**Hand-over note: crane-hung vacuum lifter for sheet metal**

I visited a supplier of loading equipment to makers of laser cutters. They want a vacuum lifter that hangs on a crane hook and lays level sheets on the cutter's slats. It ships with the cutters, so it must suit whatever workshop it lands in. They expect 200 a year and will pay up to €4,500 each.

What they need:

- **Load:** 750 kg, level lifting only. Sheets are 1 to 20 mm thick, from 3,000 x 1,500 mm down to strips of 2,000 x 700 mm. One operator changes the setting without tools.
- **Surface:** sheets arrive oily and are often painted later, so no marks. Cutting dust is everywhere.
- **Safety:** EN 13155. Grip and structure must stand twice the rated load. Release takes two deliberate actions, and the operator must see when it is safe to hoist. If the power fails, the load stays up for at least 5 minutes and a warning sounds.
- **Power:** a 12 V battery on board, with no cable or air line to the hook. It should last an eight-hour shift of about 60 lifts.
- **Crane:** 1 t hoists that lower at up to 8 m/min. The lifter may weigh 160 kg at most. The hook goes straight in, without a shackle; its section is up to 45 mm wide and 55 mm high. The hook's seat may be at most 800 mm above the sheet.
- **Room:** at most 2,900 x 1,300 mm over everything, at any setting.
- **Reach:** the release must lie within 350 mm of the long edge of the widest sheet.
- **Parking:** it stands on the floor by itself, with its seals at least 50 mm clear.
- **Life:** 100,000 lifts.

**Design reasoning**

**1. Eight pads, because six hold too little**

The payload weighs 750 x 9.81 = 7.36 kN. I count on -60 kPa, the level at which the lamp allows hoisting. A seal with a 224 mm effective diameter holds 39,400 mm² x 0.06 MPa = 2.36 kN.

- Six pads hold 14.2 kN, 1.93 times the load, which misses the required two.
- Eight hold 18.9 kN, 2.57 times.

Four crossarms with two pads each put the pads about 765 mm apart along a 3 m sheet. A 1 mm sheet then sags to a slope of about 5° at the pads, so each pad rocks ±12° on a ball.

**2. One beam, four sliding crossarms**

A fixed frame would need pads for every format. Here 90 mm square sleeves slide on an 80 mm beam, and cast holders slide on 50 mm crossarms. Hand knobs clamp both. With all eight pads gripping, the pattern shrinks to 1,620 x 580 mm over the seals.

The beam is worst loaded with the crossarms at their outer stops. Each carries 1.84 kN, at 395 and 990 mm from the housing's U-bolt, which makes 2.55 kNm.

- An 80 x 80 x 4 tube sees 2.55 kNm / 25.2 cm³ = 101 MPa beside the pump's port. Twice the payload, plus about 11 MPa from the lifter's own weight, gives about 213 MPa, under the 235 MPa yield of S235.
- A 60 x 60 x 4 tube has 14.5 cm³ and would reach 352 MPa at twice the payload.

A crossarm sees 920 N x 305 mm / 9.5 cm³ = 30 MPa beside its sleeve.

The parking legs stand at the ends of the outer crossarms, beyond the holders. Between holders and beam, the rear legs would come down on their pads in patterns under 660 mm wide. With the brackets against the beam, the stance would be only 200 mm wide, and a push on the handle could tip the lifter. At the ends it is 900 mm wide in every pattern, and a leg passes about 9 mm from a pad at its widest. This takes crossarms of 964 mm where 820 mm would carry the pads, and adds 0.8 kg to each, since all four are made alike.

**3. The beam is also the vacuum tank**

A separate tank would add mass, welds and cost. Closed with welded caps, the beam holds 72 x 72 x 2,252 mm, about 11.6 L. If a grip lets in 2 L of air, a tank at -75 kPa falls to about -64 kPa, still beyond the lamp's limit. From -68 kPa it falls to about -58 kPa, and the operator waits briefly for the pump.

**4. A high hook point, carried by the housing**

An eye directly on the beam would save headroom, but the brief allows 800 mm. A sheet gripped 20 mm off centre moves the common weight by 20 x 750 / 893 = 17 mm. The hook's seat is 704 mm above the sheet and about 670 mm above the common centre, so that tilts it about 1.5°; with the seat about 300 mm above the sheet it would be over 3°.

The load therefore runs from a 12 mm lifting plate through 8 mm side plates and a 10 mm base to two M12 U-bolts. Between eye and side plates, the lifting plate's bending stress peaks at about 20 MPa (4.37 kN x 59 mm on a section of 80 x 12 mm). Its 64 x 80 mm eye takes the hook. The plate stands 12 mm toward the handle to offset the handle's weight.

**5. Springs that share out the load**

On rigid stems, an uneven sheet could hang on a few pads. Each 18 mm stem runs in two bronze bushes between an upper spring of 38.7 N/mm and a lower one of 11.9 N/mm. Together they give 50.6 N/mm.

- From resting on the sheet to carrying the rated 920 N, a stem takes 22 of its 34 mm downward travel: 920 / 50.6 = 18 mm for the load, and about 4 mm as the lifter's own weight comes off the springs.
- Setting down at 8 m/min (0.133 m/s) takes 0.133 x √(143 / 405,000) = 2.5 mm of the 6 mm upward travel.
- In an overload, sleeves on the spring cups meet the bushes before the coils close.

**6. Only rubber touches the sheet**

The seal's lip gives 2 mm before the sheet rests on a heel and on a ribbed mat. The pad's metal stays 3 mm away. The ribs leave spans of 19 mm, so a 1 mm sheet sees 0.75 x 0.075 x 19² = 20 MPa at -75 kPa. NBR withstands the oil.

**7. Air, power and warnings**

- Each pad has a coiled hose, in a plain push-in fitting on a common manifold. A ball valve there would vent its pad in a single action, which leaves 2.25 times the load on average, and the lamp reads the manifold, so it could not see a valve left shut. Even the smallest strip takes all eight pads, so none needs shutting off. Then come the slide valve, a paper filter against dust, and the beam.
- An ejector would need an air line, so I buy a 12 V, 60 W piston pump. A check valve keeps the vacuum when it stops.
- Release takes two actions: press the latch, then slide the valve 11 mm.
- A green lamp shows -60 kPa. The buzzer has its own eight AA cells, so it still sounds when the main battery fails.
- Covers are wired through plugs, with loops long enough to reach the plugs while a cover stands off.

**8. Processes for 200 a year**

The price rules out dedicated metal tools where stock will do.

- Beam, crossarms, legs, sleeves and manifold are sawn tube. The housing is laser-cut plate, welded and powder-coated.
- Holders and pad bases, 1,600 of each a year, are sand-cast in A356. The holder has 1.5° of draft and is cast round a square core; only its guide and knob thread are machined.
- Stems, cups, ball heads and bushes are turned.
- Seals and mats are pressed in moulds, since their sections cannot be bought.
- Pump, valves, electrics, knobs, pins and U-bolts are bought.

**Making**

1. Weld caps, sockets and nipple to the beam airtight, then galvanise it inside and out through the cap ports. Flush and plug it.
2. Weld each crossarm to its sleeve, then galvanise.
3. Weld housing, covers, manifold and handle, then powder-coat.
4. Leak-test beam and manifold before they are coated.

**Assembly**

1. Screw ball head to stem, with swivel cap and spring cup in place. Add the pad, lower spring, holder, upper spring, top cup and two nuts.
2. Slide the holders onto the crossarms and fit their stops; then add leg brackets, end stops and plugs.
3. Bolt the empty housing to the beam at 30 N m, through holes in its floor.
4. Fit pump, electrics and battery.
5. Slide on the inner crossarms, fit the manifold brackets, then add the outer crossarms and end washers.
6. Fit manifold, covers, handle and hoses. Proof-load.

For service, each cover hangs on two studs once its screws are out. The pump's two rear foot screws lie almost under the lifting plate and need a short key.

**Check against the brief**

- **750 kg, grip at twice the load:** met, 2.57 on average. The beam's sag loads the inner pads more, to an estimated 1.01 kN, which leaves 2.3.
- **Structure at twice the load:** about 213 MPa in the beam against 235. The margin is small; to be tested by proof load.
- **Formats, without tools:** met. Hand knobs set the seals' pattern from 1,620 x 580 mm, inside the 2,000 x 700 mm strip, to 2,550 x 930 mm for the 3,000 x 1,500 mm sheet.
- **1 mm sheet, no marks:** only rubber touches; to be tested.
- **Two-action release, safe-to-hoist lamp:** met. All eight pads release together, through the latched slide valve. No pad can be shut off by itself, so a torn seal stops work until it is changed.
- **EN 13155:** the assessment as a whole is still to be done, with the tests named here.
- **Five minutes without power, with warning:** tank, check valve and buzzer provide for it; leakage to be tested.
- **Battery on board:** met, with no cable or air line to the hook.
- **One shift:** the controls take 0.3 A x 8 h = 2.4 of the 20 Ah. That leaves 17.6 Ah / 6 A = 2.9 h of pumping, or 2.9 minutes per lift, and somewhat less in practice, since a lead-acid battery doesn't give its nominal capacity at 6 A; to be tested.
- **Mass:** met at an estimated 143 of 160 kg, or 893 kg with the load on a 1 t hoist.
- **Hook and headroom:** met. The 64 x 80 mm eye takes the 45 x 55 mm hook, with 704 of 800 mm to the seat at rated load.
- **8 m/min:** met, 2.5 of 6 mm.
- **Room:** met, 2,550 x 1,210 mm at the widest setting, within 2,900 x 1,300 mm.
- **Reach:** met; the valve's sleeve lies 228 to 280 mm inside the edge, where 350 mm is allowed.
- **Parking:** met, about 90 mm against the 50 mm asked, in every pattern. The lifter's weight lies an estimated 25 mm toward the handle, so 425 mm behind the front legs. Pressing the handle down, 250 mm before them, tips it only at 1.40 kN x 425 / 250 = 2.4 kN.
- **100,000 lifts:** the upper spring has an estimated margin of 1.2; to be tested. The fatigue of the beam's welded port, which sees up to 101 MPa from the payload at every lift, must still be worked out.
- **€4,500:** not costed; parts, welding and assembly must be priced before release. Stock tube, laser-cut plate, sand castings, the beam as tank and a bought pump serve it.

Empty, the lifter hangs an estimated 1.5° handle-down. I accept that, since a centred rated sheet brings it within about 1° of level.

design.py (build123d, millimetres) builds the pieces and their assembly, and ends with product, the parts list, where each made piece names the folder of its shop programs. Its other words: bodies: what moves as one, the first standing still; joins: how the copies of a body hold; joints: a tree, each at 0 in the pose drawn; stops: copies that meet at the end of a range; loops: pins that close a linkage; springs: their two ends; cables: drawn only; order: each copy with the way it comes from, and how far; show: about six seconds of the product at work; stands: false if it is held, hung or bolted down; mounted: what a wall, door or bench holds; along: threaded on before the wire is fixed; carries: the load of its use; yearly: how many are made in a year; spec: the ratings, loads, sizes and flows of such a product; drives: what moves each axis; tools: tool points with their payload. Part 1 of 3:

FILE: design.py
"""Crane-hung vacuum sheet lifter: eight pads on four crossarms, 750 kg, 12 V battery. x runs along the beam, the handle points to -y."""

import math

from build123d import *


# ---------------------------------------------------------------- sizes

# Standard threads: (major diameter, pitch)
M4, M5, M6, M8, M10, M12, M16 = (4, 0.7), (5, 0.8), (6, 1), (8, 1.25), (10, 1.5), (12, 1.75), (16, 2)
G14, G12, G34 = (13.16, 1.337), (20.96, 1.814), (26.44, 1.814)  # ISO 228 pipe threads G1/4, G1/2 and G3/4
PANEL_THREAD, SOCKET_THREAD = (22, 1), (16, 1)
CLEAR = {4: 4.5, 5: 5.5, 6: 6.6, 8: 9, 10: 11, 12: 13.5}  # ISO 273 clearance holes
WASHER, END_WASHER = {6: (12, 1.6), 8: (16, 1.6), 12: (24, 2.5)}, (44, 4)  # outside, thickness
NUT_HEIGHT = 14.8  # M16
PORT_DEPTH = 8  # how far a G1/4 fitting screws in, on sealant
PORT_GAP = 1  # and what stays free under its hexagon
HALF_SOCKET_D, HALF_SOCKET, PORT_HOLE = 18.5, 11, 11  # G1/4 half socket to EN 10241, welded over a hole in the tube

# Square tubes
WALL, CORNER = 4, 8
BEAM, BEAM_LENGTH, BEAM_Z = 80, 2276, 215
BEAM_CAP = 12  # the closed beam is the vacuum reservoir
BEAM_END = BEAM_LENGTH / 2 + BEAM_CAP
CAP, CAP_CORNER, CAP_CHAMFER = 74, 5, 1.5  # inside the tube's outline: that leaves a corner for the weld, and leads the sleeves on
SPIGOT, SPIGOT_LENGTH, SPIGOT_CHAMFER = 71.5, 12, 1  # centres the cap in the tube
CAP_PORT, END_SCREW = (-18, 18), (0, -26)  # from the cap's middle
END_TAP_DEPTH, END_DRILL_DEPTH = 15, 18  # the end screw's hole is blind
BEAM_PLUG, DRAIN_PLUG = (G34, 16, 32, 5, 12), (G14, PORT_DEPTH, 18, 3, 6)  # thread, its length, collar, its height, key
DRAIN_X = 60  # lets water out of the reservoir's floor
BEAM_SLEEVE, BEAM_SLEEVE_LENGTH = 90, 100
ARM, ARM_LENGTH = 50, 964
ARM_Z = BEAM_Z - BEAM_SLEEVE / 2 - ARM / 2
INNER_ARM_X, OUTER_ARM_X = 325, 1090
OUTER_STOP_Y, INNER_STOP_Y, END_STOP_Y = 390, 135, 462  # bolts through the crossarm, with lock nuts: the holders' two stops, and one that keeps a leg's bracket on
STOP_HEAD = 10
PLUG_HEAD, PLUG_SHANK = 8, 14
RIBS, RIB_WIDTH, RIB_SQUEEZE = (3, 7, 11), 1.5, 0.5  # the plugs' ribs

# Star knobs: across, thread, length of the stud; DIN 929 weld nuts: across flats, height, hole for the collar, height of the collar
BIG_KNOB, SMALL_KNOB = (50, M10, 20), (32, M8, 20)
WELD_NUT = {10: (17, 8, 12.5, 1.15), 8: (14, 6.5, 10.5, 0.9), 6: (11, 5, 8, 0.75)}
WELD_HOLE = {d: nut[2] for d, nut in WELD_NUT.items()}

# Pad holder
PAD_Y, STEM_OFFSET = 335, 60
HOLDER, HOLDER_LENGTH, HOLDER_BORE, HOLDER_CORNER = 68, 70, 52, 10
GUIDE_D, WEB, WEB_HEIGHT, KNOB_BOSS_D, KNOB_BOSS_X = 43, 24, 38, 24, 40
DRAFT, CAST_FILLET = 1.5, 2
GUIDE_HALF, GUIDE_RECESS, LEAD_IN = 17, 37.5, 0.5  # seats of the bushes
GUIDE_DROP = 13  # they sit low in the guide, which gives the upper spring its length
GUIDE_Z = ARM_Z - GUIDE_DROP
BUSH_SEAT, BUSH_D, BUSH_LENGTH, BUSH_FLANGE_D, BUSH_FLANGE = 24, 24.06, 16, 34, 3

# Stem and springs
STEM_BORE, STEM_D = 18, 17.9
STEM_LOW_THREAD, STEM_TOP_THREAD, RELIEF_D, RELIEF = 20, 44, 13, 4
STEM_KEY, STEM_SOCKET, STEM_DRILL_DEPTH = 8, 10, 13  # a key in its top holds the stem while ball head and nuts are tightened
CUP_D, CUP_FLANGE, CUP_CHAMFER = 34, 4, 1.5
CUP_SLEEVE_D, CUP_SLEEVE, TOP_CUP_SLEEVE, CUP_HOLE = 23, 51, 65, 16.5  # sleeves inside the springs
LOWER_COIL, UPPER_COIL = (33, 4, 9, 92), (36, 5.5, 8.5, 106)  # outside, wire, active coils, free length: 11.9 and 38.7 N/mm, both pressing over the whole travel
LOWER_SPRING, UPPER_SPRING = 57, 99
LOW_SEAT_Z, TOP_SEAT_Z = GUIDE_Z - GUIDE_HALF - BUSH_FLANGE, GUIDE_Z + GUIDE_HALF + BUSH_FLANGE
LOW_CUP_Z, TOP_CUP_Z = LOW_SEAT_Z - LOWER_SPRING, TOP_SEAT_Z + UPPER_SPRING
STEM_SHANK = TOP_CUP_Z - LOW_CUP_Z
STEM_UP, STEM_DOWN = LOWER_SPRING - CUP_SLEEVE, UPPER_SPRING - TOP_CUP_SLEEVE
STEM_LOADED = 22  # so far down under a pad's rated 920 N; the stop is reached at 1550 N, so the springs share the load out

# Swivel
BALL_D, BALL_Z, NECK_D, BALL_PLAY, TILT = 36, 31, 22, 0.2, 12
NECK_TOP = LOW_CUP_Z - CUP_FLANGE - BALL_Z  # above the ball's centre
BALL_TAP_DEPTH, BALL_DRILL_DEPTH, BALL_FLAT, BALL_KEY = 20, 25, 17, 6
HUB_D, HUB_HEIGHT, HUB_MOUTH, HUB_CHAMFER = 59.8, 25, 29.4, 1.5
HUB_SCREWS, HUB_CIRCLE, HUB_SINK_D, HUB_SINK = 4, 47, 9.5, 8
HUB_SCREW_LENGTH, HUB_TAP_DEPTH, HUB_DRILL_DEPTH = 25, 9.5, 11.5

# Pad
PAD_D, LIP_FLAT, LIP_EDGE = 230, 3, 1
DISC_D, DISC_UNDER, DISC_RIM_TOP, DISC_CROWN, BOSS_D, BOSS_TOP = 206, 5, 18, 20, 64, 22
PILOT_D, PILOT_TOP = 60, 23.5  # centres the swivel cap
GROOVE_D, GROOVE_LOW, GROOVE_TOP, BEAD_D = 188, 9, 14, 194  # the seal's groove
BEAD_SQUEEZE = 1  # the bead is moulded so much thicker than the groove, and so much smaller in radius
HEEL_WIDTH, HEEL_Z, SKIRT_D = 5, 2, 210
HEEL_NOTCHES, HEEL_NOTCH = 8, (6, 2.5)  # let the vacuum through to the lip
MAT_D, MAT_T, MAT_PORT = 190, 1.5, 14  # a ribbed mat inside the heel keeps thin sheet flat
MAT_RIBS, MAT_RIB, MAT_CHANNELS, MAT_CHANNEL = (12, 36, 60, 84), (6, 5), 8, 4  # radii; width at root and crest
SEAT_DRILL, SEAT_ANGLE, SEAT_MOUTH = 25, 118, 34  # cone under the ball
PORT_R = 72
PORT_Z = 19

# Parking legs
BRACKET, BRACKET_LENGTH = 60, 60
LEG_LENGTH, LEG_BOTTOM, LEG_TRAVEL = 300, 76, 162
LEG_RISE, LEG_DROP = 0.5, 0.5  # from the pin holes on to the stops, which so line the holes up
PIN_D, PIN_GRIP, PIN_HOLE, PIN_SINK, PIN_PULL = 10, 65, 10.5, 13, 80
LEG_HOLES = (0, LEG_TRAVEL)  # above the crossarm's middle
LEG_STOPS = (-BRACKET_LENGTH / 2 - LEG_RISE - STOP_HEAD / 2, BRACKET_LENGTH / 2 + LEG_TRAVEL + LEG_DROP + STOP_HEAD / 2)
BRACKET_Y, LEG_OUT = (OUTER_STOP_Y + END_STOP_Y) / 2, 24  # a leg stands so much further out than its bracket, clear of the pad at its widest
BRACKETS = [(0, -BRACKET_Y, 1), (0, BRACKET_Y, 1), (3, -BRACKET_Y, -1), (3, BRACKET_Y, -1)]  # crossarm, where it is set, the side its leg stands on

# Housing
BASE_Z, BASE_T, BASE_LENGTH, BASE_HALF = BEAM_Z + BEAM / 2, 10, 440, 72
SIDE_T, INSIDE_HALF, SIDE_TOP, DEPTH_HALF, BEVEL = 8, 202, 590, 106, 24
SIDE_Z, OUTSIDE_HALF = BASE_Z + BASE_T, INSIDE_HALF + SIDE_T
VENTS, VENT_Y, VENT_Z, VENT_PITCH, VENT_SIZE = 8, 90, 365, 25, (16, 8)
HAND_HOLE_D, HAND_HOLE_Y, HAND_HOLE_Z = 26, 26, 304
LIFT_T, LIFT_BOTTOM, LIFT_PEAK, LIFT_NOSE = 12, 550, 728, 40
LIFT_Y = -12  # toward the handle, against whose weight it trims the empty lifter
EYE_WIDTH, EYE_HEIGHT, EYE_Z = 64, 80, 644
FLOOR_Z, FLOOR_T, FLOOR_HALF = 322, 5, 80
DECK = FLOOR_Z + FLOOR_T
COVER_T, COVER_R, COVER_TOP, COVER_GAP = 2, 2, 588, 1
COVER_HALF, COVER_EDGE = INSIDE_HALF - COVER_GAP, LIFT_T / 2 + 1
FRONT_EDGE, REAR_EDGE = COVER_EDGE - LIFT_Y, COVER_EDGE + LIFT_Y  # so far short of the middle the covers' tops end, beside the lifting plate
CHEEK_T, CHEEK_REACH, CHEEK_LIFT, CHEEK_LEAD, LUG_HEIGHT = 3, 42, 6, 5, 40
CHEEK_X = INSIDE_HALF - 0.2  # cheeks and lugs are tacked while screwed to their own housing, on a shim for the coats
COVER_SCREW_INSET, FRONT_SCREW_Y, REAR_SCREW_Y = 20, -56, 70
COVER_SCREW_Z = (FLOOR_Z + COVER_SCREW_INSET, COVER_TOP - COVER_SCREW_INSET)
STUD_D, STUD_LENGTH, STUD_Z, STUD_SLOT, COVER_HOOK = 6, 8, 551, 6.6, 7  # each cover hangs on two studs, and is lifted so far to come off
CLAMP_X, CLAMP_Y = 170, BEAM / 2 + 7  # U-bolts round the beam
ACCESS_HOLE = 30  # in the floor, for a socket on their nuts
PANEL_Z, SWITCH_X, LAMP_X, METER_X, GAUGE_X = 534, -165, -85, 25, 135
PANEL_HOLE, METER_CUT, GAUGE_CUT = 22.5, (45.5, 26.5), (36, 36)  # 22 mm controls to IEC 60947-5-1, and the instruments' cut-outs
LEGEND, LEGEND_T = (46, 30), 2
SOCKET_AT, SOCKET_HOLE = (110, 500), 16.5  # charging socket in the rear cover
PLATE_T, LOAD_PLATE, LOAD_PLATE_Z, DATA_PLATE = 0.8, (228, 46), 472, (92, 44)
DATA_PLATES = [(-135, 386), (0, 406), (135, 386)]
RIVET_D, RIVET_HOLE, RIVET_INSET, RIVET_HEAD = 3, 3.2, 5, (5.3, 1.8)

# Inside the housing
BATTERY, BATTERY_Y, POLE_X, POLE_Y = (181, 77, 167), 36, 76, 12
STRAP_WIDTH, STRAP_T, STRAP_R, STRAP_FOOT, STRAP_PLAY = 25, 2, 2, 26, 2
CUSHION, CUSHION_FITTED, LINER = (150, STRAP_WIDTH, 12), 8, (100, 12, 3)  # sponge on top of the battery and in the play at its sides
STRAP_HALF = BATTERY[0] / 2 + STRAP_PLAY + STRAP_T
STRAP_SCREW_X = STRAP_HALF + 16
CRADLE_HALF, CRADLE_HEIGHT = BATTERY[1] / 2 + STRAP_PLAY + STRAP_T, 18
BATTERY_Z = DECK + STRAP_T
MOUNT_D, MOUNT, PUMP_FOOT_Z, PUMP_FOOT_T = 10, 15, -34, 4
PUMP = Vector(-140, -47, DECK + MOUNT - PUMP_FOOT_Z)
PUMP_FEET = [(x, y) for x in (-42, 136) for y in (-20, 20)]
PUMP_BORE, THROW, DECK_OF_PUMP, HEAD_HEIGHT, HEAD_R, HEAD_SCREW = 50, 4, 58, 20, 34, 27
PISTON_T, PISTON_GAP = 6, 0.7  # under the head at top dead centre: a compression ratio of 9
ROD = DECK_OF_PUMP - PISTON_GAP - PISTON_T / 2 - THROW
PUMP_BEARINGS = (16, 111)
INLET = PUMP + (0, HEAD_R, DECK_OF_PUMP + HEAD_HEIGHT / 2)
CHECK_LENGTH, TEE_ARM, PUMP_FILTER = 30, 17, 30
TEE = INLET + (0, CHECK_LENGTH + TEE_ARM + 2 * PORT_GAP, 0)
SUCTION_AT, BUZZER_AT, GROMMET_HOLE, BASE_HOLE = (-140, 20), (175, 14), 14, 26  # the base's hole, round the beam's welded socket, places the housing

# The mounting plate stands between pump and battery, and carries the electrics
BOARD_BACK, BOARD_T, BOARD_LEFT, BOARD_TOP, BOARD_STEP, BOARD_SNIPE = -9, 5, -90, 500, (6, 408), 6
BOARD_FRONT = BOARD_BACK - BOARD_T
RAIL_X, RAIL_Z, RAIL_LENGTH, RAIL_WIDTH, RAIL_HEIGHT, RAIL_SCREW = 113, 415, 158, 35, 7.5, 72  # top-hat rail to EN 60715
MODULE_PITCH, MODULE_LENGTH, MODULE_HEIGHT, MODULE_CROWN, RAIL_STOP = 18, 80, 44, 60, 5.2  # modules to DIN 43880, wired at both ends
MODULE_X = [RAIL_X + (k - 3.5) * MODULE_PITCH for k in range(8)]
FUSE_X, BREAKER_X, SLIM_X, K1_X, K2_X, K3_X, PLUS_X, MINUS_X = MODULE_X
CHARGE_FUSE_X, CONTROL_FUSE_X = SLIM_X - MODULE_PITCH / 4, SLIM_X + MODULE_PITCH / 4
DUCT_WIDTH, DUCT_DEPTH, DUCT_WALL, DUCT_SLOT, DUCT_RISE, DUCT_X, DUCT_END = 25, 50, 1.5, 13, 70, 20.5, 190
FOOT_T = 4  # of what is screwed to the plate
CONNECTOR, CONNECTOR_WIDTH, TONGUE, CONNECTOR_SCREWS, FIRST_WAY, WAY_PITCH = 26, 18, 12, (-7, 32), 10.5, 5
PANEL_WAYS, PANEL_PLUG_AT, REAR_WAYS, REAR_PLUG_AT = 7, (-32, RAIL_Z + DUCT_RISE), 2, (SOCKET_AT[0], 454)
BACK_UP, BACK_UP_AT, BACK_UP_SCREW = (64, 58, 30), (-43, 441), 38
LOAD_SWITCH_AT, LOAD_SWITCH_HEIGHT, LOAD_SWITCH_SCREW, LOAD_SWITCH_POLES = (142, 410), 21, 15, 24
SENSE_TEE = Vector(LOAD_SWITCH_AT[0], BOARD_BACK + LOAD_SWITCH_HEIGHT + PORT_GAP + TEE_ARM, LOAD_SWITCH_AT[1])
SENSE_AT = (SENSE_TEE.X, SENSE_TEE.Y)
CLIP_RISE, LOOM_CLIPS, WIRE_CLIPS = 6, (-130, -30, 80), (-40, 60)
LOOM_Y = BOARD_FRONT - FIRST_WAY - WAY_PITCH * (PANEL_WAYS - 1) / 2

# Manifold
MANIFOLD, MANIFOLD_CORNER, MANIFOLD_LENGTH, MANIFOLD_CAP, MANIFOLD_Y = 30, 6, 1400, 3, -120
MANIFOLD_Z = BEAM_Z - BEAM / 2 + MANIFOLD / 2
MANIFOLD_TOP = MANIFOLD_Z + MANIFOLD / 2
TAP_X = {"front inner": 280, "front outer": 410, "rear inner": 475, "rear outer": 660}
FEED_X, SENSE_X = 110, 180
STAY_X, STAY_WIDTH, STAY_T, STAY_FRONT, STAY_REAR = 570, 30, 10, -154, 58
STAY_BEAM_Y, STAY_TUBE_Y = BEAM / 2 + 5, MANIFOLD / 2 + 4
STAY_Z = BEAM_Z - BEAM / 2 - STAY_T
FITTING_TOP, TUBE_GRIP = 20, 12
NIPPLE_X, NIPPLE_Z, NIPPLE_LENGTH, NIPPLE_D, NIPPLE_BORE = -20, 230, 40, 17, 12
NIPPLE_COLLAR_D, NIPPLE_COLLAR, NIPPLE_SPIGOT_D, NIPPLE_HOLE = 22, 10, 15.8, 16
BARBS, BARB_GROOVE, BARB_DEPTH, HOSE_D, HOSE_BORE = (20, 26, 32), 2, 0.5, 19, 16

# Handle
HANDLE_D, HANDLE_WALL, HANDLE_BEND, HANDLE_REACH, HANDLE_TAIL, HANDLE_Z, DROOP = 30, 2.5, 100, 700, 25, 385, 2
HANDLE_PLATE, HANDLE_PLATE_T, HANDLE_BOLT = (44, 96), 6, 34
HANDLE_HALF = OUTSIDE_HALF + HANDLE_PLATE_T + HANDLE_D / 2
VALVE_Y, VALVE_BRACKET_T, VALVE_BRACKET_WIDTH, VALVE_HOLE = -450, 10, 40, 21.5
G12_DEPTH = 11  # how far a G1/2 thread screws in, on sealant
TRAY_WIDTH, TRAY_LENGTH, TRAY_HEIGHT, TRAY_T, TRAY_R, TRAY_CORNER, TRAY_SLOPE = 80, 200, 45, 3, 3, 6, 18
TRAY_Y, TRAY_Z = -510, -58  # its lowest edge, from the handle's root
TRAY_HOLES, TRAY_HOLE_D, TRAY_HOLE_FIRST, TRAY_HOLE_PITCH, TRAY_HOLE_Z = 4, 8, 30, 46, 32
SPOOL_D, SLIDE_D, SLIDE_START, SLIDE_LENGTH, SLIDE_STROKE, VALVE_LENGTH = 26, 38, 10, 52, 11, 99
LATCH_AT, LATCH_STROKE = SLIDE_START + SLIDE_LENGTH + 4.5, 4
FILTER_D, FILTER_BOSS, FILTER_LENGTH, FILTER_OUTLET, FILTER_BARB = 100, 26, 72, 62, 84
ELBOW_RISE, ELBOW_REACH = 14, 30
COIL_TUBE, COIL_R, COIL_PITCH, COIL_FOOT = 8, 26, 48, 42  # the hoses rise straight so far above the manifold's sockets

# ---------------------------------------------------------------- features

X, Y, Z = Vector(1, 0, 0), Vector(0, 1, 0), Vector(0, 0, 1)
O = Vector(0, 0, 0)
STANDING = (Align.CENTER, Align.CENTER, Align.MIN)
CUT = Mode.SUBTRACT


def facing(point, way):
    """A place at point whose z axis looks along way."""
    return Plane(point, x_dir=Y if abs(Vector(way).X) > 0.5 else X, z_dir=way).location


def rod(d, start, way, length, mode=Mode.ADD):
    with Locations(facing(start, way)):
        Cylinder(d / 2, length, align=STANDING, mode=mode)


def hole(d, start, way, length):
    rod(d, start, way, length, CUT)


def lead_in(d, mouth, way, size=LEAD_IN):
    with Locations(facing(mouth, way)):
        Cone(d / 2 + size, d / 2 - size, 2 * size, align=STANDING, mode=CUT)


def hexagon(flats, start, way, length, mode=Mode.ADD):
    with BuildSketch(Plane(facing(start, way))) as outline:
        RegularPolygon(flats / 2, 6, major_radius=False)
    extrude(outline.sketch, amount=length, mode=mode)


def block(xs, ys, zs, mode=Mode.ADD):
    with Locations((xs[0], ys[0], zs[0])):
        Box(xs[1] - xs[0], ys[1] - ys[0], zs[1] - zs[0], align=Align.MIN, mode=mode)


def polygon(points, plane=Plane.XZ):
    with BuildSketch(plane) as outline:
        with BuildLine():
            Polyline(*points, close=True)
        make_face()
    return outline.sketch


def point_depth(d, angle=118):
    return d / 2 / math.tan(math.radians(angle / 2))


def blind_thread(thread, at, tapped, drilled):
    """A tapped hole down from at, with the drill's longer hole and point under it."""
    d, core = thread[0], thread[0] - thread[1]
    section = polygon([(0, 0), (d / 2, 0), (d / 2, -tapped), (core / 2, -tapped), (core / 2, -drilled), (0, -drilled - point_depth(core))], Plane(at, x_dir=X, z_dir=-Y))
    revolve(section, Axis(at, Z), mode=CUT)


def square_tube(size, start, way, length, corner=CORNER):
    with BuildSketch(Plane(facing(start, way))) as section:
        RectangleRounded(size, size, corner)
        RectangleRounded(size - 2 * WALL, size - 2 * WALL, corner - WALL, mode=CUT)
    extrude(section.sketch, amount=length)


def folded(points, radii, thickness, side, plane):
    """The section of a bent sheet, one face of which runs through points."""
    with BuildSketch(plane) as section:
        with BuildLine():
            FilletPolyline(*points, radius=radii)
            offset(amount=thickness, side=side)
        make_face()
    return section.sketch


# ---------------------------------------------------------------- beam and crossarms

def make_beam():
    with BuildPart() as beam:
        square_tube(BEAM, (-BEAM_LENGTH / 2, 0, 0), X, BEAM_LENGTH)
        hole(NIPPLE_HOLE, (NIPPLE_X, -BEAM / 2, NIPPLE_Z - BEAM_Z), Y, WALL)
        hole(PORT_HOLE, (*SUCTION_AT, BEAM / 2), -Z, WALL)  # port to the pump
        hole(PORT_HOLE, (DRAIN_X, 0, -BEAM / 2), Z, WALL)
    return beam.part


def make_beam_cap():
    """The two caps' ports lie in opposite corners. They vent the welds, let the zinc run through the beam, and are plugged once it is flushed."""
    with BuildPart() as cap:
        with BuildSketch():
            RectangleRounded(CAP, CAP, CAP_CORNER)
        extrude(amount=BEAM_CAP)
        with BuildSketch():
            RectangleRounded(SPIGOT, SPIGOT, CAP_CORNER)
        extrude(amount=-SPIGOT_LENGTH)
        chamfer(cap.edges().group_by(Axis.Z)[-1], CAP_CHAMFER)
        chamfer(cap.edges().group_by(Axis.Z)[0], SPIGOT_CHAMFER)
        hole(G34[0], (*CAP_PORT, BEAM_CAP), -Z, BEAM_CAP + SPIGOT_LENGTH)
        blind_thread(M12, (*END_SCREW, BEAM_CAP), END_TAP_DEPTH, END_DRILL_DEPTH)
    return cap.part


def nipple_outline():
    """From the tip to the spigot: a lead-in, the hose's seat and the collar that is welded."""
    r = NIPPLE_D / 2
    return [(r - 1, NIPPLE_LENGTH), (r, NIPPLE_LENGTH - 3), (r, NIPPLE_COLLAR), (NIPPLE_COLLAR_D / 2, NIPPLE_COLLAR), (NIPPLE_COLLAR_D / 2, 0), (NIPPLE_SPIGOT_D / 2, 0),
            (NIPPLE_SPIGOT_D / 2, 0.5 - WALL), (NIPPLE_SPIGOT_D / 2 - 0.5, -WALL)]


def make_hose_nipple():
    with BuildPart() as nipple:
        revolve(polygon([(NIPPLE_BORE / 2, NIPPLE_LENGTH), *nipple_outline(), (NIPPLE_BORE / 2, -WALL)]), Axis.Z)
        with BuildSketch(Plane.XZ):
            with Locations(*[(NIPPLE_D / 2 - BARB_DEPTH, z) for z in BARBS]):
                Rectangle(2 * BARB_DEPTH, BARB_GROOVE, align=Align.MIN)
        revolve(axis=Axis.Z, mode=CUT)
    return nipple.part


def make_beam_sleeve():
    with BuildPart() as sleeve:
        square_tube(BEAM_SLEEVE, (-BEAM_SLEEVE_LENGTH / 2, 0, 0), X, BEAM_SLEEVE_LENGTH)
        hole(WELD_HOLE[10], (0, -BEAM_SLEEVE / 2, 0), Y, WALL)
    return sleeve.part


def make_crossarm():
    with BuildPart() as arm:
        square_tube(ARM, (0, -ARM_LENGTH / 2, 0), Y, ARM_LENGTH)
        for end in (-1, 1):
            hole(CLEAR[6], (0, end * OUTER_STOP_Y, ARM / 2), -Z, ARM)
            hole(CLEAR[6], (0, end * END_STOP_Y, ARM / 2), -Z, ARM)
            hole(CLEAR[6], (ARM / 2, end * INNER_STOP_Y, 0), -X, ARM)
    return arm.part


# ---------------------------------------------------------------- pad unit

def drafted(section):
    """A section on the parting plane, drawn out to both ends of the holder."""
    with BuildPart() as body:
        extrude(section, amount=HOLDER_LENGTH / 2, taper=DRAFT)
        mirror(about=Plane.XZ)
    return body.part


def holder_blank():
    """The outside of the pad holder as it leaves the sand; the mould parts at y = 0."""
    with BuildSketch(Plane.XZ) as sleeve:
        RectangleRounded(HOLDER, HOLDER, HOLDER_CORNER)
    with BuildSketch(Plane.XZ) as bounds:
        with Locations((-KNOB_BOSS_X, 0)):
            Rectangle(KNOB_BOSS_X + STEM_OFFSET + GUIDE_D, HOLDER - 2, align=(Align.MIN, Align.CENTER))
    with BuildSketch(Plane.YZ) as web:
        SlotOverall(WEB_HEIGHT, WEB, rotation=90)
    with BuildPart() as blank:
        rod(GUIDE_D, (STEM_OFFSET, 0, -HOLDER / 2), Z, HOLDER)
        extrude(web.sketch, amount=STEM_OFFSET)
        rod(KNOB_BOSS_D, O, -X, KNOB_BOSS_X + 1)
        add(drafted(bounds.sketch), mode=Mode.INTERSECT)
        add(drafted(sleeve.sketch))
        roots = blank.edges().filter_by(lambda e: all(abs(v.Y) < WEB / 2 + 1 and abs(v.Z) < WEB_HEIGHT / 2 + 1 for v in e.vertices()) and e.bounding_box().size.X < 5)
        fillet(roots.filter_by_position(Axis.X, 1 - KNOB_BOSS_X, STEM_OFFSET), CAST_FILLET)
    return blank.part


def make_pad_holder():
    with BuildPart() as holder:
        add(holder_blank())
        with BuildSketch(Plane.XZ):
            RectangleRounded(HOLDER_BORE, HOLDER_BORE, WALL + 1)
        extrude(amount=HOLDER_LENGTH, both=True, mode=CUT)
        hole(BUSH_SEAT, (STEM_OFFSET, 0, -HOLDER / 2), Z, HOLDER)
        for way in (Z, -Z):
            seat = X * STEM_OFFSET - Z * GUIDE_DROP + way * GUIDE_HALF
            hole(GUIDE_RECESS, seat, way, HOLDER)
            lead_in(BUSH_SEAT, seat, -way)
        hole(M8[0], O, -X, KNOB_BOSS_X + 1)
    return holder.part


def bush_outline():
    r = BUSH_D / 2
    return [(r - 0.5, -BUSH_LENGTH), (r, 1.5 - BUSH_LENGTH), (r, 0), (BUSH_FLANGE_D / 2, 0), (BUSH_FLANGE_D / 2, BUSH_FLANGE)]


def make_guide_bush():
    r = STEM_BORE / 2
    with BuildPart() as bush:
        revolve(polygon([*bush_outline(), (r, BUSH_FLANGE), (r, -BUSH_LENGTH)]), Axis.Z)
        lead_in(STEM_BORE, Z * BUSH_FLANGE, -Z)
        lead_in(STEM_BORE, -Z * BUSH_LENGTH, Z)
    return bush.part


def stem_end(length):
    """One threaded end as (radius, distance from the shoulder), from its tip to the shank."""
    r = M16[0] / 2
    return [(r - 1.5, length), (r, length - 1.5), (r, RELIEF), (RELIEF_D / 2, RELIEF), (RELIEF_D / 2, 0), (STEM_D / 2, 0)]


def make_stem():
    low = [(r, -s) for r, s in stem_end(STEM_LOW_THREAD)]
    top = [(r, STEM_SHANK + s) for r, s in reversed(stem_end(STEM_TOP_THREAD))]
    tip = STEM_SHANK + STEM_TOP_THREAD
    floor = tip - STEM_DRILL_DEPTH
    with BuildPart() as stem:
        revolve(polygon([(0, low[0][1]), *low, *top, (STEM_KEY / 2, tip), (STEM_KEY / 2, floor), (0, floor - point_depth(STEM_KEY))]), Axis.Z)
        hexagon(STEM_KEY, Z * tip, -Z, STEM_SOCKET, CUT)
    return stem.part


def cup_outline(sleeve):
    r = CUP_SLEEVE_D / 2
    return [(r - 0.5, sleeve), (r, sleeve - 0.5), (r, 0), (CUP_D / 2, 0), (CUP_D / 2, CUP_CHAMFER - CUP_FLANGE), (CUP_D / 2 - CUP_CHAMFER, -CUP_FLANGE)]


def spring_cup(sleeve):
    """Seats a spring; its sleeve meets the bush before the coils close, and takes an overload from there on."""
    with BuildPart() as cup:
        revolve(polygon([*cup_outline(sleeve), (CUP_HOLE / 2, -CUP_FLANGE), (CUP_HOLE / 2, 0), (STEM_BORE / 2, 0), (STEM_BORE / 2, sleeve)]), Axis.Z)
        lead_in(STEM_BORE, Z * sleeve, -Z)
    return cup.part


def make_spring_cup():
    return spring_cup(CUP_SLEEVE)


def make_top_cup():
    return spring_cup(TOP_CUP_SLEEVE)


def coil_spring(coil, length):
    outside, wire = coil[:2]
    with BuildPart() as spring:
        rod(outside, O, Z, length)
        hole(outside - 2 * wire, O, Z, length)
    return spring.part


def make_lower_spring():
    """Cushions the lifter as it is set down."""
    return coil_spring(LOWER_COIL, LOWER_SPRING)


def make_upper_spring():
    """Carries the load."""
    return coil_spring(UPPER_COIL, UPPER_SPRING)


def make_ball_head():
    with BuildPart() as head:
        Sphere(BALL_D / 2)
        split(bisect_by=Plane.XY.offset(-BALL_FLAT))
        rod(NECK_D, O, Z, NECK_TOP)
        blind_thread(M16, (0, 0, NECK_TOP), BALL_TAP_DEPTH, BALL_DRILL_DEPTH)
        hexagon(BALL_KEY, -Z * BALL_FLAT, Z, BALL_FLAT, CUT)  # for the key that tightens it on the stem
    return head.part


HUB_HOLES = [(HUB_CIRCLE / 2 * math.cos(a), HUB_CIRCLE / 2 * math.sin(a)) for a in (math.tau * (k + 0.5) / HUB_SCREWS for k in range(HUB_SCREWS))]


def make_swivel_cap():
    with BuildPart() as cap:
        rod(HUB_D, O, Z, HUB_HEIGHT)
        chamfer(cap.edges().sort_by(Axis.Z)[-1], HUB_CHAMFER)
        chamfer(cap.edges().sort_by(Axis.Z)[0], LEAD_IN)
        hole(BALL_D + 2 * BALL_PLAY, O, Z, BALL_Z - BOSS_TOP)
        with Locations((0, 0, BALL_Z - BOSS_TOP)):
            Sphere(BALL_D / 2 + BALL_PLAY, arc_size1=0, align=STANDING, mode=CUT)
        hole(HUB_MOUTH, O, Z, HUB_HEIGHT)
        lead_in(BALL_D + 2 * BALL_PLAY, O, Z)
        with Locations(*[(x, y, HUB_HEIGHT) for x, y in HUB_HOLES]):
            CounterBoreHole(CLEAR[5] / 2, HUB_SINK_D / 2, HUB_SINK)
    return cap.part


SEAT_TIP = BALL_Z - BALL_D / 2 / math.sin(math.radians(SEAT_ANGLE / 2))
SEAT_EDGE = SEAT_TIP + point_depth(SEAT_DRILL, SEAT_ANGLE)


def disc_top():
    """The pad base's upper side, from the boss to the rim."""
    return [(BOSS_D / 2, PILOT_TOP), (BOSS_D / 2 + PILOT_TOP - DISC_CROWN, DISC_CROWN), (DISC_D / 2 - 1, DISC_RIM_TOP), (DISC_D / 2, DISC_RIM_TOP - 1)]


def make_pad_base():
    rim = [(DISC_D / 2, GROOVE_TOP), (GROOVE_D / 2, GROOVE_TOP), (GROOVE_D / 2, GROOVE_LOW), (BEAD_D / 2, GROOVE_LOW), (BEAD_D / 2, DISC_UNDER + 1), (BEAD_D / 2 - 1, DISC_UNDER)]
    with BuildPart() as base:
        revolve(polygon([(0, SEAT_TIP), (SEAT_DRILL / 2, SEAT_EDGE), (SEAT_MOUTH / 2, BOSS_TOP), (PILOT_D / 2, BOSS_TOP), (PILOT_D / 2, PILOT_TOP), *disc_top(), *rim, (0, DISC_UNDER)]), Axis.Z)
        for x, y in HUB_HOLES:
            blind_thread(M5, (x, y, BOSS_TOP), HUB_TAP_DEPTH, HUB_DRILL_DEPTH)
        hole(G14[0], (PORT_R, 0, 0), Z, BOSS_TOP)
    return base.part


def seal_section():
    """Bead, skirt, lip, and the heel on which the sheet comes to rest."""
    bead, crest, heel, lip = GROOVE_D / 2 - BEAD_SQUEEZE, GROOVE_TOP + BEAD_SQUEEZE, BEAD_D / 2, PAD_D / 2
    return [(bead, GROOVE_LOW), (bead, crest), (heel, crest), (heel + BEAD_SQUEEZE, GROOVE_TOP), (SKIRT_D / 2, GROOVE_TOP), (lip, LIP_EDGE), (lip, 0), (lip - LIP_FLAT, 0), (heel + HEEL_WIDTH + 2, GROOVE_LOW - 1),
            (heel + HEEL_WIDTH + 1, GROOVE_LOW - 1), (heel + HEEL_WIDTH, HEEL_Z), (heel, HEEL_Z), (heel, GROOVE_LOW)]


def make_pad_seal():
    with BuildPart() as seal:
        revolve(polygon(seal_section()), Axis.Z)
        with Locations(Z * HEEL_Z), PolarLocations((BEAD_D + HEEL_WIDTH) / 2, HEEL_NOTCHES):
            Box(HEEL_WIDTH + 2, *HEEL_NOTCH, align=STANDING, mode=CUT)
    return seal.part


def make_pad_mat():
    """Its ribs end level with the seal's heel; channels through them lead the air to the port."""
    root, (wide, narrow) = DISC_UNDER - MAT_T, MAT_RIB
    ribs = [point for r in MAT_RIBS for point in ((r - wide / 2, root), (r - narrow / 2, HEEL_Z), (r + narrow / 2, HEEL_Z), (r + wide / 2, root))]
    with BuildPart() as mat:
        revolve(polygon([(0, DISC_UNDER), (0, root), *ribs, (MAT_D / 2, root), (MAT_D / 2, DISC_UNDER)]), Axis.Z)
        with Locations(Z * HEEL_Z), PolarLocations(MAT_D / 4, MAT_CHANNELS):
            Box(MAT_D / 2, MAT_CHANNEL, root - HEEL_Z, align=STANDING, mode=CUT)
        hole(MAT_PORT, (PORT_R, 0, 0), Z, DISC_UNDER)
    return mat.part


# ---------------------------------------------------------------- parking legs

def make_bracket_sleeve():
    with BuildPart() as sleeve:
        square_tube(BRACKET, (0, -BRACKET_LENGTH / 2, 0), Y, BRACKET_LENGTH)
        hole(WELD_HOLE[8], (-BRACKET / 2, 0, 0), X, WALL)
    return sleeve.part


def make_leg_sleeve():
    with BuildPart() as sleeve:
        square_tube(BRACKET, (0, 0, -BRACKET_LENGTH / 2), Z, BRACKET_LENGTH)
        hole(PIN_HOLE, (0, -BRACKET / 2, 0), Y, BRACKET)
    return sleeve.part


def make_leg():
    with BuildPart() as leg:
        square_tube(ARM, (0, 0, LEG_BOTTOM - ARM_Z), Z, LEG_LENGTH)
        for z in LEG_HOLES:
            hole(PIN_HOLE, (0, -ARM / 2, z), Y, ARM)
            for way in (Y, -Y):
                lead_in(PIN_HOLE, Z * z - way * ARM / 2, way, (PIN_SINK - PIN_HOLE) / 2)
        for z in LEG_STOPS:
            hole(CLEAR[6], (ARM / 2, 0, z), -X, ARM)
    return leg.part


# ---------------------------------------------------------------- housing

CLAMP_HOLES = [(x, y) for x in (-CLAMP_X, CLAMP_X) for y in (-CLAMP_Y, CLAMP_Y)]
COVER_SCREWS = [(y, z) for y in (FRONT_SCREW_Y, REAR_SCREW_Y) for z in COVER_SCREW_Z]
HANDLE_BOLTS = [(-s * math.sin(math.radians(DROOP)), HANDLE_Z + s * math.cos(math.radians(DROOP))) for s in (-HANDLE_BOLT, HANDLE_BOLT)]
FLOOR_THREADS = [*[(M4, (PUMP.X + x, PUMP.Y + y)) for x, y in PUMP_FEET], *[(M5, (s * STRAP_SCREW_X, BATTERY_Y)) for s in (-1, 1)]]
RAIL_SCREWS = [(RAIL_X + s * RAIL_SCREW, RAIL_Z) for s in (-1, 1)]
FRONT_FEET = [*[(BACK_UP_AT[0] + s * BACK_UP_SCREW, BACK_UP_AT[1]) for s in (-1, 1)], *[(PANEL_PLUG_AT[0] + x, PANEL_PLUG_AT[1]) for x in CONNECTOR_SCREWS]]
BACK_FEET = [*[(LOAD_SWITCH_AT[0] + s * LOAD_SWITCH_SCREW, LOAD_SWITCH_AT[1] + s * LOAD_SWITCH_SCREW) for s in (-1, 1)], *[(REAR_PLUG_AT[0], REAR_PLUG_AT[1] + z) for z in CONNECTOR_SCREWS]]
BOARD_THREADS = RAIL_SCREWS + FRONT_FEET + BACK_FEET


def corners(size, middle=(0, 0)):
    """Where a name plate's rivets sit."""
    return [(middle[0] + sx * (size[0] / 2 - RIVET_INSET), middle[1] + sy * (size[1] / 2 - RIVET_INSET)) for sx in (-1, 1) for sy in (-1, 1)]


RIVETS = corners(LOAD_PLATE, (0, LOAD_PLATE_Z)) + [at for middle in DATA_PLATES for at in corners(DATA_PLATE, middle)]


def make_base_plate():
    with BuildPart() as plate:
        with BuildSketch():
            RectangleRounded(BASE_LENGTH, 2 * BASE_HALF, 4)
            with Locations(*CLAMP_HOLES):
                Circle(CLEAR[12] / 2, mode=CUT)
            with Locations(SUCTION_AT):
                Circle(BASE_HOLE / 2, mode=CUT)
        extrude(amount=BASE_T)
    return plate.part


def make_side_plate():
    """Drawn flat: its x is the lifter's y, its y the height."""
    knee = FLOOR_Z + BEVEL
    with BuildPart() as plate:
        with BuildSketch() as outline:
            Polygon((-BASE_HALF, SIDE_Z), (BASE_HALF, SIDE_Z), (BASE_HALF, knee - DEPTH_HALF + BASE_HALF), (DEPTH_HALF, knee), (DEPTH_HALF, SIDE_TOP - BEVEL), (DEPTH_HALF - BEVEL, SIDE_TOP), (-BASE_HALF, SIDE_TOP), align=None)
            fillet(outline.vertices().filter_by_position(Axis.Y, SIDE_Z + 1, SIDE_TOP), 10)
            with Locations(*[(VENT_Y, VENT_Z + k * VENT_PITCH) for k in range(VENTS)]):
                SlotOverall(*VENT_SIZE, mode=CUT)
            with Locations((-HAND_HOLE_Y, HAND_HOLE_Z), (HAND_HOLE_Y, HAND_HOLE_Z)):
                Circle(HAND_HOLE_D / 2, mode=CUT)
            with Locations(*COVER_SCREWS):
                Circle(CLEAR[6] / 2, mode=CUT)
            with Locations(*HANDLE_BOLTS):
                Circle(M8[0] / 2, mode=CUT)
        extrude(amount=SIDE_T)
    return plate.part


def make_lifting_plate():
    """Drawn flat: its y is the height."""
    with BuildPart() as plate:
        with BuildSketch() as outline:
            Polygon((-INSIDE_HALF, LIFT_BOTTOM), (INSIDE_HALF, LIFT_BOTTOM), (INSIDE_HALF, SIDE_TOP), (0, LIFT_PEAK), (-INSIDE_HALF, SIDE_TOP), align=None)
            fillet(outline.vertices().sort_by(Axis.Y)[-1], LIFT_NOSE)
            with Locations((0, EYE_Z)):
                SlotOverall(EYE_HEIGHT, EYE_WIDTH, rotation=90, mode=CUT)
        extrude(amount=LIFT_T)
    return plate.part


def make_floor():
    with BuildPart() as floor:
        with BuildSketch():
            RectangleRounded(2 * INSIDE_HALF, 2 * FLOOR_HALF, 2)
            for thread, at in FLOOR_THREADS:
                with Locations(at):
                    Circle(thread[0] / 2, mode=CUT)
            with Locations(SUCTION_AT, SENSE_AT):
                Circle(GROMMET_HOLE / 2, mode=CUT)
            with Locations(BUZZER_AT):
                Circle(PANEL_HOLE / 2, mode=CUT)
            with Locations(*CLAMP_HOLES):
                Circle(ACCESS_HOLE / 2, mode=CUT)
        extrude(amount=FLOOR_T)
    return floor.part


def make_mounting_plate():
    """Drawn flat: its y is the height. It steps over the pump's motor, and its corner clears the floor's weld."""
    with BuildPart() as plate:
        with BuildSketch() as outline:
            Polygon((BOARD_STEP[0], DECK), (INSIDE_HALF - BOARD_SNIPE, DECK), (INSIDE_HALF, DECK + BOARD_SNIPE), (INSIDE_HALF, BOARD_TOP), (BOARD_LEFT, BOARD_TOP), (BOARD_LEFT, BOARD_STEP[1]), BOARD_STEP, align=None)
            fillet(outline.vertices().filter_by(lambda v: v.X < BOARD_STEP[0] + 1 and v.Y > DECK + 1), 6)
            with Locations(*BOARD_THREADS):
                Circle(M4[0] / 2, mode=CUT)
        extrude(amount=BOARD_T)
    return plate.part


INNER_FACE, INNER_BEVEL = DEPTH_HALF - COVER_T, BEVEL + COVER_T * math.tan(math.radians(22.5))  # the covers' inside: its depth, and where the bevels leave it


def cover_line(edge):
    return [(-edge, COVER_TOP), (BEVEL - DEPTH_HALF, COVER_TOP), (-DEPTH_HALF, COVER_TOP - BEVEL), (-DEPTH_HALF, FLOOR_Z + BEVEL), (BEVEL - DEPTH_HALF, FLOOR_Z)]


def cover_shell(edge):
    extrude(folded(cover_line(edge), COVER_R + COVER_T, COVER_T, Side.LEFT, Plane.YZ), amount=COVER_HALF, both=True)


def make_front_cover():
    with BuildPart() as cover:
        cover_shell(FRONT_EDGE)
        with BuildSketch(Plane.XZ.offset(DEPTH_HALF)):
            with Locations((SWITCH_X, PANEL_Z), (LAMP_X, PANEL_Z)):
                Circle(PANEL_HOLE / 2)
            with Locations((METER_X, PANEL_Z)):
                Rectangle(*METER_CUT)
            with Locations((GAUGE_X, PANEL_Z)):
                Rectangle(*GAUGE_CUT)
            with Locations(*RIVETS):
                Circle(RIVET_HOLE / 2)
        extrude(amount=-COVER_T, mode=CUT)
    return cover.part


def make_rear_cover():
    """Lies like the front cover, and is turned round when it is fitted."""
    with BuildPart() as cover:
        cover_shell(REAR_EDGE)
        hole(SOCKET_HOLE, (-SOCKET_AT[0], -DEPTH_HALF, SOCKET_AT[1]), Y, COVER_T)
    return cover.part


STUD_SEAT = STUD_Z - (STUD_SLOT - STUD_D) / 2  # the middle of a slot's end, as it rests on its stud


def make_cheek():
    """Closes an end of the front cover, and hooks it over a stud. Drawn flat like the side plate."""
    top, low, mouth = COVER_TOP - COVER_T, FLOOR_Z + CHEEK_LIFT, STUD_Z - COVER_HOOK
    with BuildPart() as cheek:
        with BuildSketch() as outline:
            Polygon((-CHEEK_REACH - CHEEK_LEAD, low), (-CHEEK_REACH, low + CHEEK_LEAD), (-CHEEK_REACH, top), (INNER_BEVEL - COVER_T - INNER_FACE, top), (-INNER_FACE, COVER_TOP - INNER_BEVEL),
                    (-INNER_FACE, FLOOR_Z + INNER_BEVEL), (INNER_BEVEL - CHEEK_LIFT - INNER_FACE, low), align=None)
            with Locations((FRONT_SCREW_Y, (STUD_SEAT + mouth) / 2)):
                SlotCenterToCenter(STUD_SEAT - mouth, STUD_SLOT, rotation=90, mode=CUT)
            with Locations((FRONT_SCREW_Y, mouth)):
                Rectangle(-FRONT_SCREW_Y, STUD_SLOT, align=(Align.MIN, Align.CENTER), mode=CUT)
            fillet(outline.vertices().filter_by(lambda v: v.X > -CHEEK_REACH - 1 or abs(v.Y - STUD_Z) > 1.5 * COVER_HOOK + 1), COVER_R)
            with Locations(*[(FRONT_SCREW_Y, z) for z in COVER_SCREW_Z]):
                Circle(WELD_HOLE[6] / 2, mode=CUT)
        extrude(amount=CHEEK_T)
    return cheek.part


def make_cover_lug():
    """Sits in a bevel of the rear cover; the upper two rest on studs by their notch. Drawn flat: its y runs from the cover's top or bottom toward its middle"""
    reach = REAR_SCREW_Y - 14
    with BuildPart() as lug:
        with BuildSketch() as outline:
            Polygon((reach, CHEEK_LIFT + CHEEK_LEAD), (reach + CHEEK_LEAD, CHEEK_LIFT), (INNER_FACE - INNER_BEVEL + CHEEK_LIFT, CHEEK_LIFT), (INNER_FACE, INNER_BEVEL), (INNER_FACE, LUG_HEIGHT), (reach, LUG_HEIGHT), align=None)
            with Locations((REAR_SCREW_Y, COVER_TOP - STUD_SEAT + COVER_HOOK / 2)):
                SlotCenterToCenter(COVER_HOOK, STUD_SLOT, rotation=90, mode=CUT)
            fillet(outline.vertices().filter_by(lambda v: v.Y > LUG_HEIGHT - 1 or abs(v.X - REAR_SCREW_Y) > STUD_D), COVER_R)
            with Locations((REAR_SCREW_Y, COVER_SCREW_INSET)):
                Circle(WELD_HOLE[6] / 2, mode=CUT)
        extrude(amount=CHEEK_T)
    return lug.part


def name_plate(size):
    with BuildPart() as plate:
        with BuildSketch():
            RectangleRounded(*size, 3)
            with Locations(*corners(size)):
                Circle(RIVET_HOLE / 2, mode=CUT)
        extrude(amount=PLATE_T)
    return plate.part


def make_load_plate():
    return name_plate(LOAD_PLATE)


def make_data_plate():
    return name_plate(DATA_PLATE)


STRAP_TOP = BATTERY[2] + CUSHION_FITTED + STRAP_T
STRAP_LINE = [(-STRAP_HALF - STRAP_FOOT, STRAP_T), (-STRAP_HALF, STRAP_T), (-STRAP_HALF, STRAP_TOP), (STRAP_HALF, STRAP_TOP), (STRAP_HALF, STRAP_T), (STRAP_HALF + STRAP_FOOT, STRAP_T)]


def make_battery_strap():
    with BuildPart() as strap:
        extrude(folded(STRAP_LINE, [STRAP_R, STRAP_R + STRAP_T, STRAP_R + STRAP_T, STRAP_R], STRAP_T, Side.RIGHT, Plane.XZ), amount=STRAP_WIDTH / 2, both=True)
        for side in (-1, 1):
            hole(CLEAR[5], (side * STRAP_SCREW_X, 0, 0), Z, STRAP_T)
    return strap.part


CRADLE_LINE = [(-CRADLE_HALF, CRADLE_HEIGHT), (-CRADLE_HALF, 0), (CRADLE_HALF, 0), (CRADLE_HALF, CRADLE_HEIGHT)]


def make_battery_tray():
    """A channel that keeps the battery from sliding forward or back; the strap's screws pass through it."""
    with BuildPart() as tray:
        extrude(folded(CRADLE_LINE, STRAP_R + STRAP_T, STRAP_T, Side.LEFT, Plane.YZ), amount=STRAP_HALF + STRAP_FOOT, both=True)
        for side in (-1, 1):
            hole(CLEAR[5], (side * STRAP_SCREW_X, 0, 0), Z, STRAP_T)
    return tray.part


# ---------------------------------------------------------------- manifold and handle

PAD_LINES = [(side, row + kind) for side, kind in ((-1, " outer"), (-1, " inner"), (1, " inner"), (1, " outer")) for row in ("front", "rear")]
LINE_X = [side * TAP_X[line] for side, line in PAD_LINES]
STAY_HOLES = [(8, -STAY_BEAM_Y), (8, STAY_BEAM_Y), (6, MANIFOLD_Y - STAY_TUBE_Y), (6, MANIFOLD_Y + STAY_TUBE_Y)]


def make_manifold():
    with BuildPart() as tube:
        square_tube(MANIFOLD, (-MANIFOLD_LENGTH / 2, 0, 0), X, MANIFOLD_LENGTH, MANIFOLD_CORNER)
        for x in (*LINE_X, SENSE_X):
            hole(PORT_HOLE, (x, 0, MANIFOLD / 2), -Z, WALL)
        hole(PORT_HOLE, (FEED_X, -MANIFOLD / 2, 0), Y, WALL)
    return tube.part


def make_manifold_cap():
    with BuildPart() as cap:
        with BuildSketch():
            RectangleRounded(MANIFOLD, MANIFOLD, MANIFOLD_CORNER)
        extrude(amount=MANIFOLD_CAP)
    return cap.part


def make_manifold_bracket():
    with BuildPart() as bracket:
        with BuildSketch():
            with Locations((0, (STAY_FRONT + STAY_REAR) / 2)):
                RectangleRounded(STAY_WIDTH, STAY_REAR - STAY_FRONT, 6)
            for d, y in STAY_HOLES:
                with Locations((0, y)):
                    Circle(CLEAR[d] / 2, mode=CUT)
        extrude(amount=STAY_T)
    return bracket.part


def make_handle():
    with BuildPart() as handle:
        with BuildLine() as path:
            FilletPolyline((-HANDLE_HALF, HANDLE_TAIL), (-HANDLE_HALF, -HANDLE_REACH), (HANDLE_HALF, -HANDLE_REACH), (HANDLE_HALF, HANDLE_TAIL), radius=HANDLE_BEND)
        with BuildSketch(Plane((-HANDLE_HALF, HANDLE_TAIL, 0), z_dir=-Y)):
            Circle(HANDLE_D / 2)
            Circle(HANDLE_D / 2 - HANDLE_WALL, mode=CUT)
        sweep(path=path.wire())
    return handle.part


def make_handle_plate():
    with BuildPart() as plate:
        with BuildSketch():
            RectangleRounded(*HANDLE_PLATE, 10)
            with Locations((0, -HANDLE_BOLT), (0, HANDLE_BOLT)):
                Circle(CLEAR[8] / 2, mode=CUT)
        extrude(amount=HANDLE_PLATE_T)
    return plate.part


def make_valve_bracket():
    """Reaches from the handle's left arm, round which it is coped, to the middle."""
    with BuildPart() as bracket:
        with BuildSketch():
            Rectangle(HANDLE_HALF - 4, VALVE_BRACKET_WIDTH, align=(Align.MAX, Align.CENTER))
            Circle(VALVE_BRACKET_WIDTH / 2)
            Circle(VALVE_HOLE / 2, mode=CUT)
            with Locations((-HANDLE_HALF, 0)):
                Circle(HANDLE_D / 2, mode=CUT)
        extrude(amount=VALVE_BRACKET_T)
    return bracket.part


TRAY_BEND = TRAY_R + TRAY_T
TRAY_WALL_START, TRAY_LIP_HALF = TRAY_BEND + TRAY_T, TRAY_WIDTH / 2 - TRAY_BEND - TRAY_T  # the corners stay open, as reliefs

def make_pendant_tray():
    """Holds the crane's pendant: two walls along y, and a lip at its low end."""
    half = TRAY_WIDTH / 2
    with BuildPart() as tray:
        extrude(folded([(-half, TRAY_HEIGHT), (-half, 0), (half, 0), (half, TRAY_HEIGHT)], TRAY_BEND, TRAY_T, Side.LEFT, Plane.XZ.offset(-TRAY_WALL_START)), amount=TRAY_LENGTH - TRAY_WALL_START, dir=Y)
        extrude(folded([(0, TRAY_HEIGHT), (0, 0), (TRAY_WALL_START, 0)], TRAY_BEND, TRAY_T, Side.LEFT, Plane.YZ), amount=TRAY_LIP_HALF, both=True)
        fillet(tray.edges().group_by(Axis.Z)[-1].filter_by(lambda e: e.length < 2 * TRAY_T), TRAY_CORNER)
        for k in range(TRAY_HOLES):
            hole(TRAY_HOLE_D, (half, TRAY_HOLE_FIRST + k * TRAY_HOLE_PITCH, TRAY_HOLE_Z), -X, TRAY_T)
    return tray.part


# ---------------------------------------------------------------- bought: fasteners and small parts

def cap_screw(d, length):
    with BuildPart() as screw:
        rod({4: 7, 5: 8.5, 6: 10, 12: 18}[d], O, Z, d)
        chamfer(screw.edges().sort_by(Axis.Z)[-1], d / 10)
        rod(d, O, -Z, length)
        with BuildSketch(Plane.XY.offset(d)):
            RegularPolygon({4: 3, 5: 4, 6: 5, 12: 10}[d] / 2, 6, major_radius=False)
        extrude(amount=-0.55 * d, mode=CUT)
    return screw.part


def nut_body(flats, height):
    hexagon(flats, O, Z, height)
    corner, edge = flats / math.sqrt(3) + 0.01, height / 10
    revolve(polygon([(0, 0), (flats / 2 - 0.01, 0), (corner, edge), (corner, height - edge), (flats / 2 - 0.01, height), (0, height)]), Axis.Z, mode=Mode.INTERSECT)


def hex_bolt():
    with BuildPart() as bolt:
        nut_body(13, 5.3)
        rod(8, O, -Z, 16)
    return bolt.part


def nut(d, flats, height, collar=0):
    with BuildPart() as body:
        nut_body(flats, height)
        if collar:
            rod(0.94 * flats, Z * height, Z, collar)
        hole(d, O, Z, height + collar)
    return body.part


def weld_nut(d):
    """As welded: its face lies on the steel at z = 0, and its collar in the hole."""
    flats, height, seat, collar = WELD_NUT[d]
    with BuildPart() as body:
        nut_body(flats, height - collar)
        rod(seat - 0.1, O, -Z, collar)
        hole(d, -Z * collar, Z, height)
    return body.part


def weld_stud():
    with BuildPart() as stud:
        rod(STUD_D, O, Z, STUD_LENGTH)
        chamfer(stud.edges().sort_by(Axis.Z)[-1], LEAD_IN)
    return stud.part


def plate_rivet():
    (across, height), grip = RIVET_HEAD, PLATE_T + COVER_T
    with BuildPart() as rivet:
        with Locations(Z * (height - (across ** 2 / 4 + height ** 2) / (2 * height))):
            Sphere((across ** 2 / 4 + height ** 2) / (2 * height))
        split(bisect_by=Plane.XY)
        rod(RIVET_D, O, -Z, grip / 2)
        mirror(about=Plane.XY.offset(-grip / 2))
    return rivet.part


def screw_plug(thread, length, collar, height, key):
    """Its sealing ring lies in a groove under the collar"""
    with BuildPart() as plug:
        rod(collar, O, Z, height)
        chamfer(plug.edges().sort_by(Axis.Z)[-1], LEAD_IN)
        rod(thread[0], O, -Z, length)
        hexagon(key, Z * height, -Z, 0.7 * key, CUT)
    return plug.part


def plain_ring(bore, outside, length):
    with BuildPart() as ring:
        rod(outside, O, Z, length)
        hole(bore, O, Z, length)
    return ring.part


def washer(d):
    return plain_ring({6: 6.4, 8: 8.4, 12: 13}[d], *WASHER[d])


def u_bolt(d, half, length, corner):
    """The inside of its bow lies at z = 0, its legs at y = +-half point to +z."""
    with BuildPart() as bolt:
        with BuildLine() as path:
            FilletPolyline((0, -half, length), (0, -half, -d / 2), (0, half, -d / 2), (0, half, length), radius=corner + d / 2)
        with BuildSketch(Plane((0, -half, length))):
            Circle(d / 2)
        sweep(path=path.wire())
    return bolt.part


def star_knob(across, thread, stud):
    """The tip of its stud is the origin."""
    with BuildPart() as knob:
        with BuildSketch(Plane.XY.offset(stud + 0.3 * across)) as star:
            Circle(across / 2)
            with PolarLocations(0.58 * across, 7):
                Circle(0.15 * across, mode=CUT)
            fillet(star.vertices(), across / 16)
        extrude(amount=0.3 * across)
        chamfer(knob.faces().sort_by(Axis.Z)[-1].edges(), across / 32)
        rod(1.8 * thread[0], Z * stud, Z, 0.3 * across)
        rod(thread[0], O, Z, stud)
    return knob.part


def tube_plug():
    inside = ARM - 2 * WALL
    with BuildPart() as plug:
        with BuildSketch():
            RectangleRounded(ARM, ARM, CORNER)
        extrude(amount=PLUG_HEAD)
        chamfer(plug.faces().sort_by(Axis.Z)[-1].edges(), 2)
        with BuildSketch():
            RectangleRounded(inside - 1, inside - 1, CORNER - WALL)
        extrude(amount=-PLUG_SHANK)
        with BuildSketch(*[Plane.XY.offset(-depth) for depth in RIBS]):
            RectangleRounded(inside + 2 * RIB_SQUEEZE, inside + 2 * RIB_SQUEEZE, CORNER - WALL + RIB_SQUEEZE)
        extrude(amount=-RIB_WIDTH)
        with BuildSketch():
            RectangleRounded(inside - 7, inside - 7, 2)
        extrude(amount=-PLUG_SHANK, mode=CUT)
    return plug.part


def handle_plug():
    inside = HANDLE_D - 2 * HANDLE_WALL
    with BuildPart() as plug:
        rod(HANDLE_D, O, Z, 4)
        chamfer(plug.edges().sort_by(Axis.Z)[-1], 1.5)
        rod(inside - 1, O, -Z, PLUG_SHANK)
        for depth in RIBS:
            rod(inside + 2 * RIB_SQUEEZE, -Z * depth, -Z, RIB_WIDTH)
        hole(inside - 5, O, -Z, PLUG_SHANK)
    return plug.part


def lock_pin():
    """Its two locking balls stand out behind the sleeve until its button is pressed; they are left undrawn"""
    with BuildPart() as pin:
        revolve(polygon([(0, 12), (3, 12), (3, 10), (10, 10), (11, 9), (11, 7), (7, 5), (7, 2), (9, 2), (9, 0), (PIN_D / 2, 0), (PIN_D / 2, -PIN_GRIP - 6), (PIN_D / 2 - 1, -PIN_GRIP - 8), (0, -PIN_GRIP - 8)]), Axis.Z)
    return pin.part


def grommet():
    r = GROMMET_HOLE / 2
    with BuildPart() as ring:
        revolve(polygon([(4.2, -2), (r, -2), (r + 1.5, 0), (r, 0), (r, FLOOR_T), (r + 2, FLOOR_T), (r + 2, FLOOR_T + 2), (4.2, FLOOR_T + 2)]), Axis.Z)
    return ring.part


def rubber_mount():
    with BuildPart() as mount:
        rod(MOUNT_D, O, Z, MOUNT)
        rod(M4[0], O, -Z, 6)
        hole(M4[0], Z * MOUNT, -Z, 6)
    return mount.part


# ---------------------------------------------------------------- bought: vacuum parts. The face that a fitting is screwed into lies at z = 0.

def male_port(flats, height):
    rod(G14[0], Z * PORT_GAP, -Z, PORT_GAP + PORT_DEPTH)
    hexagon(flats, Z * PORT_GAP, Z, height)


def push_in_fitting(tube):
    with BuildPart() as fitting:
        male_port(tube + 7, 11)
        rod(tube + 5, Z * PORT_GAP, Z, FITTING_TOP - PORT_GAP)
        hole(tube, Z * FITTING_TOP, -Z, TUBE_GRIP)
        hole(0.75 * tube, -Z * PORT_DEPTH, Z, PORT_DEPTH + FITTING_TOP)
    return fitting.part
